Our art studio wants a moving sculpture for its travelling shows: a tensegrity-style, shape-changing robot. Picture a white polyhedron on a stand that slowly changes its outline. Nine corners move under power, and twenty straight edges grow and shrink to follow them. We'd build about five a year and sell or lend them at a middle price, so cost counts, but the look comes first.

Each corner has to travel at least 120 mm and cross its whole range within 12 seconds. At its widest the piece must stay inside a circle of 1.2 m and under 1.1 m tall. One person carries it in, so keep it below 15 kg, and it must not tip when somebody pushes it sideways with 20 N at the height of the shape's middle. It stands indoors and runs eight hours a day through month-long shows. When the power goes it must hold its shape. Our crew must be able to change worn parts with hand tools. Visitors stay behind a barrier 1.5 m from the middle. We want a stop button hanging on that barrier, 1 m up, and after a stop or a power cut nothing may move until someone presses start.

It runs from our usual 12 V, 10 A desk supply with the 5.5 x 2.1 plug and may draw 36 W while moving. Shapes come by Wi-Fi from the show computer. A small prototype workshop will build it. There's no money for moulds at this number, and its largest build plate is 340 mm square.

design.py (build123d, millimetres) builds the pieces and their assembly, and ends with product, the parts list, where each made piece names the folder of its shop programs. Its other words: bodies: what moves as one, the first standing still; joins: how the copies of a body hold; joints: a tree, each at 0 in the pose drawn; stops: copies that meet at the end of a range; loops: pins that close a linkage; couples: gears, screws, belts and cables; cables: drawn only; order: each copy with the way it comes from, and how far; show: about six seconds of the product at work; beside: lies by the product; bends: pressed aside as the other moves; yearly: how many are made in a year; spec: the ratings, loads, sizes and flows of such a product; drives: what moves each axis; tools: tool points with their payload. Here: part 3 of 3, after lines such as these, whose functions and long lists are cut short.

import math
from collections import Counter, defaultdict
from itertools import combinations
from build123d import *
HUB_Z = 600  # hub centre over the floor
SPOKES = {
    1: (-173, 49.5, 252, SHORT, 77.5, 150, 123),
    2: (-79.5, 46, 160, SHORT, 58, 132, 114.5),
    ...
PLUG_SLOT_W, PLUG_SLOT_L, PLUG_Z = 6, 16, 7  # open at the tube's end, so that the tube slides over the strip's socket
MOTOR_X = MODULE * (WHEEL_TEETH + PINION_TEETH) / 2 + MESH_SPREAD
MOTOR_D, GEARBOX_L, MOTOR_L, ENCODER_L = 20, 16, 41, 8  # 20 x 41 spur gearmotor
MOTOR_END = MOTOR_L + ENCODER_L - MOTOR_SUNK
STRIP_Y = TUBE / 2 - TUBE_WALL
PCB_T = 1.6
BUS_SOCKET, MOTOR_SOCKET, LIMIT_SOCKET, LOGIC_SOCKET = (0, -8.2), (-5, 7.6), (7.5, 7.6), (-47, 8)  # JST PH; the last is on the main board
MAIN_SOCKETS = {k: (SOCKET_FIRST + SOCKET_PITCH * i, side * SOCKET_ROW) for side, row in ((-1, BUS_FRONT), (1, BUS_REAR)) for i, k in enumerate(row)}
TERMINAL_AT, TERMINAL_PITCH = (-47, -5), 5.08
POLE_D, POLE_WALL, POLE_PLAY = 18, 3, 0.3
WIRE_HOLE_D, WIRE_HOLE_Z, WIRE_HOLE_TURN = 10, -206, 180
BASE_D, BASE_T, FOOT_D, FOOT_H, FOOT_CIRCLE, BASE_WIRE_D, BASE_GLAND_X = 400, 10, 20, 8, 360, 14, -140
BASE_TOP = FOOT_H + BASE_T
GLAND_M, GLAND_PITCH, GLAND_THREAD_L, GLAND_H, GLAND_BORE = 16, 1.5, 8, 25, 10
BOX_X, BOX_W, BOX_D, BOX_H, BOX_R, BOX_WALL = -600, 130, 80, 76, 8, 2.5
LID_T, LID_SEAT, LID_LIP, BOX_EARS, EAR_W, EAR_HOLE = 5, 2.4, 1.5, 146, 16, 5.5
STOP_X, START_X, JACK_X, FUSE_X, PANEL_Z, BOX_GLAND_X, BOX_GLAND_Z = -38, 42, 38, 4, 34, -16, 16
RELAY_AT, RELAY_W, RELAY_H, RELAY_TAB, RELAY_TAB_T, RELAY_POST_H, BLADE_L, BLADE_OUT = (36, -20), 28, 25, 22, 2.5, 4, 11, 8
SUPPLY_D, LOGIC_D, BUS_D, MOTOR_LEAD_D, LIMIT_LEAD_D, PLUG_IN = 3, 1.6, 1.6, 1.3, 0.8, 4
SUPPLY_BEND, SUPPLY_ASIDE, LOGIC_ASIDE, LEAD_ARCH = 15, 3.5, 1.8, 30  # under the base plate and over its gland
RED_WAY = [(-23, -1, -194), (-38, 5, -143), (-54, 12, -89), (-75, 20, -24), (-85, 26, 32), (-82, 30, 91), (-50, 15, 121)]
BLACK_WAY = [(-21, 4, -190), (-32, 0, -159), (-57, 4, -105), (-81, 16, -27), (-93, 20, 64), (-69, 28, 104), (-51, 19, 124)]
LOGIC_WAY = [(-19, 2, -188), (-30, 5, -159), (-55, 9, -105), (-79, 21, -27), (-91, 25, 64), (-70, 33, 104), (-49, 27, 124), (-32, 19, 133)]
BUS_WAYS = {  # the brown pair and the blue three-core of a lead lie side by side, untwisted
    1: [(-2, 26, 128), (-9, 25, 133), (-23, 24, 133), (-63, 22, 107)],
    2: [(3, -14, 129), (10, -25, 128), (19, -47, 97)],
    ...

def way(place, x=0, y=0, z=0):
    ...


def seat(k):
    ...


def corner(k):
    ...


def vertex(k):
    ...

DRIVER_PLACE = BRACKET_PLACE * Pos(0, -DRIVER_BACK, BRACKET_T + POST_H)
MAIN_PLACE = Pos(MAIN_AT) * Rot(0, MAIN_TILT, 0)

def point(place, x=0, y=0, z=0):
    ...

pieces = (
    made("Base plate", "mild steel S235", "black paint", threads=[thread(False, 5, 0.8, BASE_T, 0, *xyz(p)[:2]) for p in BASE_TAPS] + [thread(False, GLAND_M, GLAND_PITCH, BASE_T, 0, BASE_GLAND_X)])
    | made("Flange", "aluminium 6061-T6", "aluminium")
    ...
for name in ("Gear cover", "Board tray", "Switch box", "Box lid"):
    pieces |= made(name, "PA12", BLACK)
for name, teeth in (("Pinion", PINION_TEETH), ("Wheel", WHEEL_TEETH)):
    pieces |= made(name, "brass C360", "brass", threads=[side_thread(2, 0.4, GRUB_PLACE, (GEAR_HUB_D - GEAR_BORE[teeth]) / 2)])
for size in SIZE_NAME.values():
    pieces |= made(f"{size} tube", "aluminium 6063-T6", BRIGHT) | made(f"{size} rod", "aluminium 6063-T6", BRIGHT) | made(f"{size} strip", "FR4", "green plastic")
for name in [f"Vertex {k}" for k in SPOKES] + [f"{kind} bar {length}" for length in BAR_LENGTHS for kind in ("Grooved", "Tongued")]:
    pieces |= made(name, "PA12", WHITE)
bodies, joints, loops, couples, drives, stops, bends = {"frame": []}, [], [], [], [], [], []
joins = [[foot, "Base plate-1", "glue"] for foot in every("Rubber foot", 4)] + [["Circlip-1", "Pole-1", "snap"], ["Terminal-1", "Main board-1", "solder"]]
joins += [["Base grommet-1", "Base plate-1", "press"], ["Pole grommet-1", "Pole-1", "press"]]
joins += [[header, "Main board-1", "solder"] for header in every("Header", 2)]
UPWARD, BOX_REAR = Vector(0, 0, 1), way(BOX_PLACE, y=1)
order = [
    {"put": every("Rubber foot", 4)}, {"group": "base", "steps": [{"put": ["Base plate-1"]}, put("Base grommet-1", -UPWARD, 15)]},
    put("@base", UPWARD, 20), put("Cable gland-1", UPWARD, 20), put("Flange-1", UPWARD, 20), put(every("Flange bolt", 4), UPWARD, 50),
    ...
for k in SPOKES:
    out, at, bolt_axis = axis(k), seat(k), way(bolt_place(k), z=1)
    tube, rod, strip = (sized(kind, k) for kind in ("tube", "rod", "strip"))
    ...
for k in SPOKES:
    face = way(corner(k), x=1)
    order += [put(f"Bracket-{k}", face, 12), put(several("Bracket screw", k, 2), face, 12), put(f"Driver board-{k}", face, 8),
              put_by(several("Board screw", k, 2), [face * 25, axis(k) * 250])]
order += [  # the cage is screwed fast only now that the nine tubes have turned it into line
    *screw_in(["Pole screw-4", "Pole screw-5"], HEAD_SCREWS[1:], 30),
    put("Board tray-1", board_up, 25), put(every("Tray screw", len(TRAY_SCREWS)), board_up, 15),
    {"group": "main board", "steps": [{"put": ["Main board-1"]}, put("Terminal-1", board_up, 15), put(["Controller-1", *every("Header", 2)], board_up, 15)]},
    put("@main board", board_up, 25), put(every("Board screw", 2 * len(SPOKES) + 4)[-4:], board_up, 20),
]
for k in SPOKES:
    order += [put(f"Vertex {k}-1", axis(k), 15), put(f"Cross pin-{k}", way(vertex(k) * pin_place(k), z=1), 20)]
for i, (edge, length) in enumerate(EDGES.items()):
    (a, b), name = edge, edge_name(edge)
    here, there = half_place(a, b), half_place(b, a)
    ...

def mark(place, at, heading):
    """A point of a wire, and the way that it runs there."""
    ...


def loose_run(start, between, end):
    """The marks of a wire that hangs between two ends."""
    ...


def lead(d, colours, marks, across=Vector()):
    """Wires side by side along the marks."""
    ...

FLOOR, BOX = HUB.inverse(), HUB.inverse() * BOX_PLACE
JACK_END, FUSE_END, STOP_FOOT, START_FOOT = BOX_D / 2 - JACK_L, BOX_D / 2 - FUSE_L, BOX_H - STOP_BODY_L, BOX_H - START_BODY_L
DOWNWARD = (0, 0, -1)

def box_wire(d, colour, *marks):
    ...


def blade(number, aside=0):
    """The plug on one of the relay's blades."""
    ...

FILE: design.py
def supply_run(beside, over=0):
    """One core of the lead: out of the switch box, over the floor, down through the base plate's gland, under the plate and up the pole."""
    low, wall, arch = SUPPLY_D + 0.5, BOX_X + BOX_D / 2, BASE_TOP + GLAND_H
    high, bend = LID_T + BOX_GLAND_Z, 3 * SUPPLY_D
    marks = [  # x, z, heading along x and z
        (wall - GLAND_THREAD_L, high, 1, 0), (wall + GLAND_H, high, 1, 0), (wall + GLAND_H + 2 * LEAD_ARCH, low, 1, 0), (BASE_GLAND_X - 5 * LEAD_ARCH, low, 1, 0),
        (BASE_GLAND_X - 2.5 * LEAD_ARCH, arch, 0.6, 0.8), (BASE_GLAND_X - LEAD_ARCH, arch + LEAD_ARCH, 1, 0), (BASE_GLAND_X, arch, 0, -1), (BASE_GLAND_X, low + bend, 0, -1),
        (BASE_GLAND_X + bend, low, 1, 0), (SUPPLY_ASIDE - SUPPLY_BEND, low, 1, 0), (SUPPLY_ASIDE, low + SUPPLY_BEND, 0, 1), (SUPPLY_ASIDE, HUB_Z + WIRE_HOLE_Z - SUPPLY_BEND, 0, 1),
        (-POLE_D / 2, HUB_Z + WIRE_HOLE_Z, -0.96, 0.28)]
    return [mark(FLOOR, (x - over * w, beside, z + over * u), (u, 0, w)) for x, z, u, w in marks]


def supply_core(d, colour, in_box, run, in_cage, end):
    return lead(d, [colour], [mark(BOX, at, heading) for at, heading in in_box] + run[:-1] + loose_run(run[-1], in_cage, end))


def terminal(side):
    return mark(MAIN_PLACE * Pos(*TERMINAL_AT, PCB_T), (-2, side * TERMINAL_PITCH / 2, 4.5), (1, 0, 0))


# Rails
#   12 V, 2.9 A running, with eight motors at most at once: from a 12 V 10 A desk supply through the jack and the slow 4 A fuse, which bears the 8 A of eight motors starting and opens on the supply's 11 A.
#   12 V for the motors: on through the stop button and the relay's contact, by the red and black cores (1.5 mm2) to the main board's terminal.
#     The start button bridges that contact, and the coil hangs behind it: a stop or a power cut drops the relay, and only the start button brings the drives back.
#   12 V for the logic, 0.3 A: from the fuse by the thin black core (0.35 mm2) to the main board's logic socket and its 0.5 A resettable fuse. It stays on in a stop, so no position is lost.
#   3.3 V: a step-down module on the main board for the controller (0.25 A), which watches the motors' rail; a regulator on each driver for its logic, lamp and encoder (25 mA).
# For each of the nine spokes
#   Driver board: from its socket on the main board by the bus lead (brown: the motor's 12 V behind a 1.1 A resettable fuse, and return; blue: the logic's 12 V and the two bus lines).
#   Motor, 0.3 A and 1 A at most: the board's DRV8870, through a 0.35 A resettable fuse that opens on a stall, by the orange pair of the motor lead.
#   Encoder and motor current: the board's ATtiny814, the encoder by the yellow four-core of the motor lead.
#   Two limit switches, normally closed: the ATtiny814 and two gates that brake the bridge, by the three wires of the limit lead, which has a keyed plug at each end.
cables = [
    *box_wire(SUPPLY_D, "red", ((JACK_X, JACK_END, PANEL_Z), (0, -1, 0)), ((JACK_X, FUSE_END, PANEL_Z), (0, -1, 0)),
              (((JACK_X + FUSE_X) / 2, FUSE_END - SUPPLY_BEND, PANEL_Z), (-1, 0, 0)), ((FUSE_X, FUSE_END, PANEL_Z), (0, 1, 0))),
    *box_wire(SUPPLY_D, "red", ((FUSE_X, FUSE_END + 6, PANEL_Z - 6), DOWNWARD), (((FUSE_X + STOP_X) / 2, 13, 9), (-1, -0.4, 0)), ((STOP_X, 6, STOP_FOOT), UPWARD)),
    *box_wire(SUPPLY_D, "red", ((STOP_X, -6, STOP_FOOT), DOWNWARD), ((-26, -10, 20), (1, -0.3, 0)), ((-12, -17, 36), (0.2, -0.3, 1)), ((12, -28, 56), (1, -0.1, 0)), (blade(30), DOWNWARD)),
    *box_wire(LOGIC_D, "red", (blade(30, 2.5), UPWARD), ((48, -24, 52), (1, 0.6, 0)), ((54, -14, 44), (0, 1, -0.6)), ((52, -4, 41), (-0.6, 0.8, 0)), ((START_X + 4, 0, START_FOOT), UPWARD)),
    *box_wire(LOGIC_D, "red", ((START_X - 4, 0, START_FOOT), DOWNWARD), ((32, -4, 43), (-1, -0.8, 0)), ((28, -11, 45), (0, -1, 0.2)), (blade(87, 2.5), DOWNWARD)),
    *box_wire(LOGIC_D, "red", (blade(87, -2.5), UPWARD), ((RELAY_AT[0], -21, 44), (1, 0.15, 0)), (blade(86), DOWNWARD)),
    *box_wire(LOGIC_D, "black", (blade(85), UPWARD), ((42, -8, 41), (1, 0.8, -0.2)), ((48, 10, 36), (0, 1, -0.1)), ((JACK_X + 4, JACK_END + 3, PANEL_Z), (-1, 1, 0))),
    *supply_core(SUPPLY_D, "red", [(blade(87), UPWARD), ((16, -17, 48), (-1, 0.4, 0)), ((2, -8, 34), (-0.4, 0.3, -1)), ((-10, -10, 18), (-0.8, -0.6, -0.3))],
                 supply_run(-SUPPLY_D / 2), RED_WAY, terminal(-1)),
    *supply_core(SUPPLY_D, "black", [((JACK_X, JACK_END + 3, PANEL_Z - 4), DOWNWARD), ((22, 18, 12), (-1, -0.7, 0)), ((-6, -4, 12), (-1, -0.9, 0.1))],
                 supply_run(SUPPLY_D / 2), BLACK_WAY, terminal(1)),
    *supply_core(LOGIC_D, "black", [((FUSE_X - 6, FUSE_END + 6, PANEL_Z), (-1, 0, 0)), ((BOX_GLAND_X, 4, 26), (0, -1, -0.5))],
                 supply_run(0, LOGIC_ASIDE), LOGIC_WAY, mark(MAIN_PLACE, (*LOGIC_SOCKET, PCB_T + PLUG_IN), DOWNWARD)),
]
for k in SPOKES:
    at, driver = seat(k), corner(k) * DRIVER_PLACE * Pos(0, 0, PCB_T + PLUG_IN)
    bus_end, motor_end, limit_end = (mark(driver, (*socket, 0), DOWNWARD) for socket in (BUS_SOCKET, MOTOR_SOCKET, LIMIT_SOCKET))
    cables += lead(BUS_D, ["#4a3028", "#2a3f9e"], loose_run(mark(MAIN_PLACE, (*MAIN_SOCKETS[k], PCB_T + PLUG_IN), UPWARD), BUS_WAYS[k], bus_end), way(MAIN_PLACE, x=1))
    cables += lead(MOTOR_LEAD_D, ["#e2601c", "#e3c43a"], [
        mark(at, (MOTOR_X + 6.5, -3.5, MOTOR_END - ENCODER_L / 2), (1, 0, 0)), mark(at, (MOTOR_X + 12.5, MOTOR_SOCKET[0] - 1, MOTOR_END + 1), (1, 0, 2)),
        mark(driver, (MOTOR_SOCKET[0], 0, 11), (0, 1, 0)), motor_end], way(at, y=1))
    cables += lead(LIMIT_LEAD_D, ["#d8d4d0", "black", "#b06a80"], [
        mark(at, (0, STRIP_Y + PLUG_IN, PLUG_Z), (0, 1, 0)), mark(at, (7, 18, PLUG_Z + 5), (1, 0, 1)), mark(at, (MOTOR_X + 8, 11, MOTOR_END - 4), (0.6, -0.2, 1.3)),
        mark(driver, (LIMIT_SOCKET[0], 0, 10), (0, 1, 0)), limit_end], way(at, x=1))

# An exhibit for indoors, behind a barrier: nothing guards the sliding edges, and the slenderest bears a side knock of about 12 N only
product = {
    "name": "Tensegrity shape-changing robot",
    "yearly": 5,
    "pieces": pieces, "bodies": bodies, "joins": joins, "joints": joints, "loops": loops, "couples": couples, "stops": stops, "bends": bends, "drives": drives,
    "tools": [{"on": f"Vertex {k}-1", "at": point(vertex(k)), "payload_kg": 0} for k in SPOKES],
    "cables": cables,
    "beside": ["Switch box-1", "Box lid-1"],
    "order": order,
    "show": [  # the controller moves no more than eight corners at once; here corner 2 rests
        {"move": {"spoke 1": -80, "spoke 3": 80, "spoke 4": 55, "spoke 5": -70, "spoke 6": 80, "spoke 7": 70, "spoke 8": -80, "spoke 9": 80}, "seconds": 5.5},
        {"move": {f"spoke {k}": 0 for k in SPOKES}, "seconds": 5.5},
    ],
    # grams: an estimate, 2.6 kg for the head and 10.8 kg for the stand
    "spec": {"grams": 13400, "volts": 12, "watts": 36},
}
